# 20 mL clear crimp-top headspace vial

**Who needs it, and why**
- Laboratories that measure volatile substances by gas chromatography. They seal a liquid or solid sample, heat it and draw vapour through the closure.
- Samples are run in duplicate, so one unit is two identical vials. Each is used once.

**Volume and cost**
- 5 million pairs a year (10 million vials).
- Factory cost: 0.12 euro a vial at most.

**What it must fit**
- Tray and oven pockets 23.2 to 24 mm across, in samplers set for a height of 75 mm, within 0.5 mm.
- Bought 20 mm crimp closures: septum 20 x 3 mm; aluminium cap 20.3 mm inside and 7.5 mm deep.
- Crimp 20 neck sizes after ISO 8362-1: flange 20 mm across and 3.6 mm high, neck 16.5 mm at most, bore 12.6 mm.
- Crimping tools press the rim with up to 150 N. They need 3 mm clear below the flange, outside a 16.5 mm circle.

**Targets**
- Room for 20 mL below the neck; the normal fill is 10 mL.
- Empty mass: 17 g at most.
- Sealed, half-full samples: water to 120 °C, ethanol to 100 °C.
- Must not burst before a venting cap opens, which can be as late as 8 bar.
- Dry and high-boiling samples to 200 °C, then back to a tray at room temperature.
- Stands empty and open on a surface tilted by 8°.
- Drains upside down after rinsing, with no pool left.

**Sample contact**
- The sample must be visible.
- Nothing may pass between vial and sample. Any glass must be of hydrolytic class 1.

**Who makes it**
- A laboratory glassware maker. Its mouth tooling holds sizes to ±0.2 mm, and there is no labour for finishing vials by hand.

## Design

## What the sealed sample demands

**1. Rate the vial for 3 bar and prove it at 9 bar.** The sealed sample sets the pressure. Water at 120 °C gives 1.99 bar of vapour plus 1.33 bar of warmed air, less 1.01 bar outside: 2.3 bar, or about 2.4 once the liquid swells into the gas space. Ethanol at 100 °C comes to about 2.6 bar, swelling included. I take 3 bar as the working pressure. Three times that, 9 bar, also lies above the 8 bar at which the latest venting cap opens.

**2. Use clear borosilicate glass 3.3.** A clear polymer would have to bear 200 °C without taking up or releasing volatiles. Ordinary soda-lime glass is not of hydrolytic class 1, and it expands by about 9 parts per million per kelvin against 3.3. For the same temperature difference, borosilicate has roughly a third of the thermal stress when a hot vial returns to its tray.

## One piece, from tube

**3. Form the vial from drawn tube, not in a mould.** A moulded vial needs a heavier wall to cover its uneven spread of glass. A 1.5 mm wall in this shape already weighs about 17.6 g and leaves only 19.4 mL below the neck, so it misses two targets. Drawn tube arrives with an even wall, and the body needs no forming. The cost limit favours this too: one bought material, one piece, no joint and no grinding.

**4. Choose 22.5 mm tube with a 1.2 mm wall.** The diameter is boxed in:
- At 23 mm, a 23.2 mm pocket leaves only 0.2 mm of play.
- At 22 mm, the room below the neck falls to about 19.6 mL.
- At 22.5 mm, the play is 0.7 mm and the room is 20.6 mL.

The hoop stress at 9 bar is 0.9 x (11.25² + 10.05²) / (11.25² - 10.05²) = 8.0 MPa. The body is not the weak place.

## A mouth that seals under a folded cap

**5. Gather the crimp load on a narrow land.** With a flat top out to the flange's edge, 150 N would spread over about 134 mm², or 1.1 MPa. I slope the outer part of the rim away at 30°. A flat ring from 13.8 to 15.2 mm across remains, with an area of 32 mm². If it carries the whole load, the rubber sees 4.7 MPa. Rubber bulging over the edges lowers that, but the load still gathers next to the bore.

At 3 bar the gas lifts the septum with 0.3 x π x 6.9² = 45 N, under a third of the crimping force. The seal depends on the squeeze that remains once the tool lets go and the rubber is hot; that isn't shown, and needs a leak test on crimped vials at 3 bar and 120 °C.

**6. Keep a straight band on the flange.** Between the bevel and the underside, about 1.4 mm of the 20 mm diameter stays cylindrical. It centres the cap with 0.3 mm of play. At the tooling's upper limit of 20.2 mm, 0.1 mm remains.

**7. Slope the underside by 10° and set the neck at 16 mm.** The underside rises outwards, so the cap's skirt needs to fold through only 80°. With the septum squeezed to 2.4 mm, about 1.8 mm of skirt hangs below the flange's outer corner. The flange overhangs the neck by 2 mm. A 16 mm neck formed 0.2 mm large is still inside the 16.5 mm limit.

The neck is 3.2 mm long between its corners. At the 16.5 mm circle, the clear height under the flange is 3.4 mm, and it grows further out.

**8. Let the tube's own glass make the neck.** The tube's section is 80 mm². A neck of 16 mm outside and 12.6 mm inside has 76 mm², so rolling the tube inward gives the 1.7 mm neck wall with little stretching or gathering.

**9. Join neck and body by a 45° shoulder.** Upside down, its inside is a funnel with no level ledge to hold rinse water. Its outside blends into the body at R5.5 and the inside at R4.3, which keeps the wall at 1.2 mm round the bend.

## A base that stands still and holds pressure

**10. Dish the base and stand the vial on a ring.** A flat base rocks on any bulge left where the tube was closed. I raise the middle by 0.7 mm, with a low dome 5.5 mm across where the tube is parted. The vial touches the bench on a ring 13.5 mm across.

**11. Round the heel to R4.5.** The empty vial's centre of mass is about 37.2 mm up, so the ring begins to lift at atan(6.75 / 37.2) = 10.3°. A tighter heel would stand better. But at R2 the nearly flat part of the base would grow from 13.5 to 18.5 mm across, and bending stress in a plate rises with the square of its span. The large heel also leads the vial into its pocket.

**12. Make the base thicker than the tube's 1.2 mm.** The base bends under pressure and is then the most stressed place. At 1.2 mm I estimate 3.1 MPa per bar: 9.3 MPa at 3 bar and 28 MPa at 9 bar. Handled glass breaks at about 35 to 50 MPa. A 1.0 mm base would reach 28 x 1.2² = 40 MPa, inside that range. The least I accept is 1.4 mm: at 3 bar that gives 9.3 x (1.2 / 1.4)² = 6.8 MPa, barely under the 7 MPa usual for borosilicate glass under lasting pressure. I gather the base to 1.6 mm, which leaves 0.2 mm for uneven glass and brings the stress at 3 bar to 9.3 x (1.2 / 1.6)² = 5.2 MPa. Round the heel the glass thins evenly to the tube's 1.2 mm. Since 3.1 MPa per bar is an estimate, the stress must still be calculated for the drawn base and heel. The thicker base takes flame time on every vial, and 0.13 mL of room.

## Making 10 million a year

Over 6,000 working hours this is 28 vials a minute, so the flame work runs on rotary machines.

- **Tube:** bought drawn borosilicate, 22.5 x 1.2 mm.
- **Shoulder:** softened while spinning and rolled inward. This asks for a shape of revolution with blended corners.
- **Neck and flange:** rollers shape the outside against a plug in the bore. The bore is therefore straight, so that the plug comes free, with an R0.6 lead-in at the mouth.
- **Base:** parted and closed in the flame, gathered to 1.6 mm, then dished. The inside heel radius is 3.3 mm, well over one wall, so the glass meets no sharp corner.
- **Annealing:** at about 560 °C, then slow cooling, to remove the forming stress.
- **Inspection:** mouth sizes, height, chips and scratches; bases under 1.4 mm are rejected.

Septum and cap are bought by the user and are not supplied.

## Order of work

1. Form the shoulder, neck and flange on the end of the tube.
2. Part the vial from the tube; close and dish the base.
3. Anneal, inspect and pack upright, with the instructions. Nothing is assembled.
4. Set out a pair 32 mm apart between axes; 9.5 mm stays free between the bodies. An 80 mm lift takes one vial clear of its 75 mm neighbour.
5. The user fills the vial, lays on septum and cap, and crimps. Over a liquid, the cap is a venting one.

## Check against the brief

| Target | Verdict |
|---|---|
| Pocket 23.2 mm | Met: 22.5 mm body |
| Height 75 ± 0.5 mm | Met as designed at 75 mm; gauged in production |
| Crimp 20 neck | Met: flange 20 x 3.6 mm, neck 16 mm, bore 12.6 mm |
| 3 mm clear for the tool | Met: 3.4 mm at the tightest place |
| 20 mL below the neck | Met: 20.6 mL; about 20.1 mL with a 1.3 mm wall |
| 17 g | Met: 14.9 g |
| 150 N crimp | To be tested. The body wall sees 150 / 80 = 1.9 MPa, but the load also bends the shoulder and, in a vial crimped standing up, the heel |
| Water to 120 °C, ethanol to 100 °C | To be tested; both lie within the 3 bar rating |
| No burst by 8 bar | To be tested; estimated 14 MPa in the 1.6 mm base, 18 MPa at 1.4 mm |
| 200 °C, then room temperature | To be tested |
| Visible sample | Met: clear glass |
| Class 1 contact | To be tested on finished vials, since flame work can change the inner surface |
| Stands at 8° | Met: lifts at 10.3° |
| Drains upside down | Met inside, where every surface below the base is upright or sloped. Missed outside: the dished underside then faces up and can hold about 0.03 mL, to be wiped or dried off. Without the dish the vial could rock, so I ask the buyer: is this drying acceptable? |
| 0.12 euro | Not costed; tube, flame time and rejects must be priced before release. Served by stock tube, a single piece and no grinding. The flame time for the base counts against it |
| 10 million a year | To be tested on the machines |

**Weak spots**
- A thin spot of 1.1 mm in the base would reach about 33 MPa at 9 bar, close to where handled glass can break; hence the 1.6 mm base and the 1.4 mm limit at inspection. Scratches matter, so vials must not rub in handling.
- The vial has no pressure relief. The instructions packed with the vials limit sealed ones to a half fill, and to 125 °C with water and 105 °C with ethanol. They also call for a venting cap on every sealed liquid, one that stays shut at the sample's working pressure and opens by 8 bar: in an oven left at 200 °C, water would reach about 16 bar, and ethanol's vapour alone nearly 30 bar. Such caps may cost the laboratory more.
- The glass's 230 °C limit is no rating for a sealed liquid.

To the buyer: the model that follows includes no caps. Please release no vials until the stress in the base has been calculated and the base has passed its pressure test, and none without the instructions on venting caps.

design.py (build123d, millimetres) builds the pieces and their assembly, and ends with product, the parts list, where each made piece names the folder of its shop programs. Its other words: bodies: what moves as one, the first standing still; joints: a tree, each at 0 in the pose drawn; loose: taken away before the rest moves; order: each copy with the way it comes from, and how far; show: about six seconds of the product at work; yearly: how many are made in a year; spec: the ratings, loads, sizes and flows of such a product.

FILE: design.py
from math import atan, cos, radians, sin, tan

from build123d import *


# Body: keeps the size of the drawn tube
BODY_D = 22.5
HEIGHT = 75
WALL = 1.2
BASE = 1.6  # gathered thicker than the wall; under 1.4 is rejected
HEEL_R = 4.5
DISH = 0.7  # rise of the base inside the standing ring, depth
CROWN_D = 5.5  # low dome in the middle of the base, where the tube was parted

# Finish: crimp 20 neck (ISO 8362-1 sizes) with the headspace bevel
LIP_D = 20
LIP_H = 3.6
LIP_R = 0.5
NECK_D = 16
BORE_D = 12.6
MOUTH_R = 0.6  # lead-in of the bore
RIM_D = 16  # the septum seals on the land inside this diameter
RIM_R = 1.5
BEVEL_ANGLE = 30
LEDGE_ANGLE = 10  # underside of the lip, which holds the cap's folded skirt
LEDGE_R = 0.5

# Neck and shoulder
NECK_H = 3.2
NECK_R = 1.5
SHOULDER_ANGLE = 45
SHOULDER_R = 5.5
THROAT_R = 2.5  # inside blend from the shoulder into the bore

PITCH = 32  # between the two vials
LIFT = 80  # takes a vial clear of its neighbour
GRIP_Z = 45  # where fingers take the body

# Working pressure: vapour and warmed air of a sealed sample, water up to 125 C or ethanol up to 105 C
WORKING_BAR = 3
PROOF_BAR = 3 * WORKING_BAR  # above the 8 bar by which any venting cap has lifted

body_r, lip_r, neck_r, bore_r, rim_r = (d / 2 for d in (BODY_D, LIP_D, NECK_D, BORE_D, RIM_D))
ring_r = body_r - HEEL_R
ledge_z = HEIGHT - LIP_H
neck_z = ledge_z - NECK_H
slope = tan(radians(SHOULDER_ANGLE))
shoulder_z = neck_z - (body_r - neck_r) * slope
room_r = body_r - WALL
room_z = shoulder_z - WALL * tan(radians(45 - SHOULDER_ANGLE / 2))
body_grip, mouth = [PITCH / 2, 0, GRIP_Z], [PITCH / 2, 0, HEIGHT]

# Corners of the wall from the shoulder up to the rim: (r, z), blend radius
OUTSIDE = [
    ((body_r, shoulder_z), SHOULDER_R),
    ((neck_r, neck_z), NECK_R),
    ((neck_r, ledge_z), LEDGE_R),
    ((lip_r, ledge_z + (lip_r - neck_r) * tan(radians(LEDGE_ANGLE))), LIP_R),
    ((lip_r, HEIGHT - (lip_r - rim_r) * tan(radians(BEVEL_ANGLE))), LIP_R),
    ((rim_r, HEIGHT), RIM_R),
]
INSIDE = [
    ((room_r, room_z), SHOULDER_R - WALL),
    ((bore_r, room_z + (room_r - bore_r) * slope), THROAT_R),
    ((bore_r, HEIGHT), MOUTH_R),
]


def base_arcs(inset, wall):
    """Crown, dish and heel, from the axis out to the wall: inset above the underside, wall in from the body's face."""
    lean = 2 * atan(DISH / ring_r)
    crown_r = CROWN_D / 2
    crown_z = DISH * (1 - crown_r / ring_r)
    with BuildLine():
        crown = TangentArc((0, DISH + inset), (crown_r + inset * sin(lean), crown_z + inset * cos(lean)), tangent=(1, 0))
        dish = TangentArc(crown @ 1, (ring_r, inset), tangent=crown % 1)
        heel = TangentArc(dish @ 1, (body_r - wall, HEEL_R + inset - wall), tangent=dish % 1)
    return [crown, dish, heel]


def make_vial():
    corners = OUTSIDE + INSIDE[::-1]
    underside, floor = base_arcs(0, 0), base_arcs(BASE, WALL)
    with BuildPart() as vial:
        with BuildSketch(Plane.XZ) as section:
            with BuildLine():
                add(underside + floor)
                Line(underside[0] @ 0, floor[0] @ 0)
                Polyline(underside[-1] @ 1, *[corner for corner, _ in corners], floor[-1] @ 1)
            make_face()
            for corner, blend in corners:
                fillet(section.vertices().sort_by_distance(corner)[0], blend)
        revolve(axis=Axis.Z)
    return vial.part


if __name__ == "__main__":
    vial = make_vial()
    assembly = Compound(children=[
        Location((-PITCH / 2, 0, 0)) * vial,  # Vial-1
        Location((PITCH / 2, 0, 0)) * vial,  # Vial-2
    ])

product = {
    "name": "20 mL clear crimp-top headspace vial",
    "yearly": 5000000,  # pairs
    "pieces": {"Vial": {"folder": "vial", "material": "borosilicate glass 3.3", "finish": "clear"}},
    # The vials stand free on the bench; cap and septum are sold separately.
    "bodies": {"left vial": ["Vial-1"], "right vial": ["Vial-2"]},
    "joints": [{"name": "lift", "type": "slide", "on": "left vial", "moves": "right vial",
                "at": [PITCH / 2, 0, 0], "axis": [0, 0, 1], "range": [0, LIFT], "loose": True}],
    "order": [{"put": ["Vial-1"]}, {"put": ["Vial-2"], "from": [0, 0, 1], "travel": LIFT}],
    "show": [{"move": {"lift": LIFT}, "seconds": 3}, {"move": {"lift": 0}, "seconds": 3}],
    "spec": {
        "size": [PITCH + BODY_D, BODY_D, HEIGHT],
        "grams": 30,  # both vials
        "mates": [["Vial-1", "crimp 20 neck"], ["Vial-2", "crimp 20 neck"]],
        "wetted": ["Vial-1", "Vial-2"],
        "meets": ["water", "ethanol", "solvents", "autoclave"],
        # The range of the glass. Sealed, it holds for dry and high-boiling samples; others stay within the working pressure.
        "range_c": [-40, 230],
        "bar": WORKING_BAR,
        "loads": [{"in": "Vial-1", "bar": PROOF_BAR},
                  {"on": "Vial-1", "newtons": 150, "way": [0, 0, -1], "at": [-PITCH / 2 + bore_r + MOUTH_R, 0, HEIGHT]}],
        "acts": [
            {"act": "lift", "joint": "lift", "from": 0, "to": LIFT, "grip": "Vial-2", "at": body_grip,
             "by": [], "curve": [[0, 0.15], [LIFT, 0.15]], "source": "worked"},
            {"act": "fill by pipette", "mate": "tip 1000", "from": 0, "to": 30, "hold": "Vial-2", "at": mouth,
             "by": [], "curve": [[0, 0], [30, 0]], "source": "worked"},
            {"act": "lay on cap and septum", "mate": "crimp 20 cap", "from": 0, "to": 4, "hold": "Vial-2", "at": mouth,
             "by": ["skirt sliding over the lip"], "curve": [[0, 0], [3.8, 0.1], [4, 0.5]], "source": "estimated"},
            # Crimp and decap give the force at the vial, not at the tool's handles
            {"act": "crimp with the 20 mm tool", "mate": "crimp 20 cap", "from": 0, "to": 0.6, "hold": "Vial-2", "at": mouth,
             "by": ["septum squeezed on the rim", "skirt folding under the lip"],
             "curve": [[0, 0], [0.3, 60], [0.6, 150]], "source": "estimated"},
            # Degrees and N mm
            {"act": "twist to check the crimp", "mate": "crimp 20 cap", "from": 0, "to": 10, "hold": "Vial-2", "at": mouth,
             "by": ["friction of septum and skirt on the lip"], "curve": [[0, 0], [2, 200], [10, 200]], "source": "estimated"},
            {"act": "set down in the tray", "joint": "lift", "from": 30, "to": 0, "grip": "Vial-2", "at": body_grip,
             "by": [], "curve": [[30, -0.15], [0, -0.15]], "source": "worked"},
            {"act": "pierce the septum", "mate": "sampling needle", "from": 0, "to": 20, "hold": "Vial-2", "at": mouth,
             "by": ["septum"], "curve": [[0, 0], [3, 10], [4, 3], [20, 3]], "source": "estimated"},
            {"act": "take from the tray", "joint": "lift", "from": 0, "to": 30, "grip": "Vial-2", "at": body_grip,
             "by": [], "curve": [[0, 0.15], [30, 0.15]], "source": "worked"},
            {"act": "decap with the 20 mm tool", "mate": "crimp 20 cap", "from": 0, "to": 5, "hold": "Vial-2", "at": mouth,
             "by": ["buckled skirt passing the lip"], "curve": [[0, 0], [1, 20], [3, 5], [5, 0]], "source": "estimated"},
        ],
    },
}
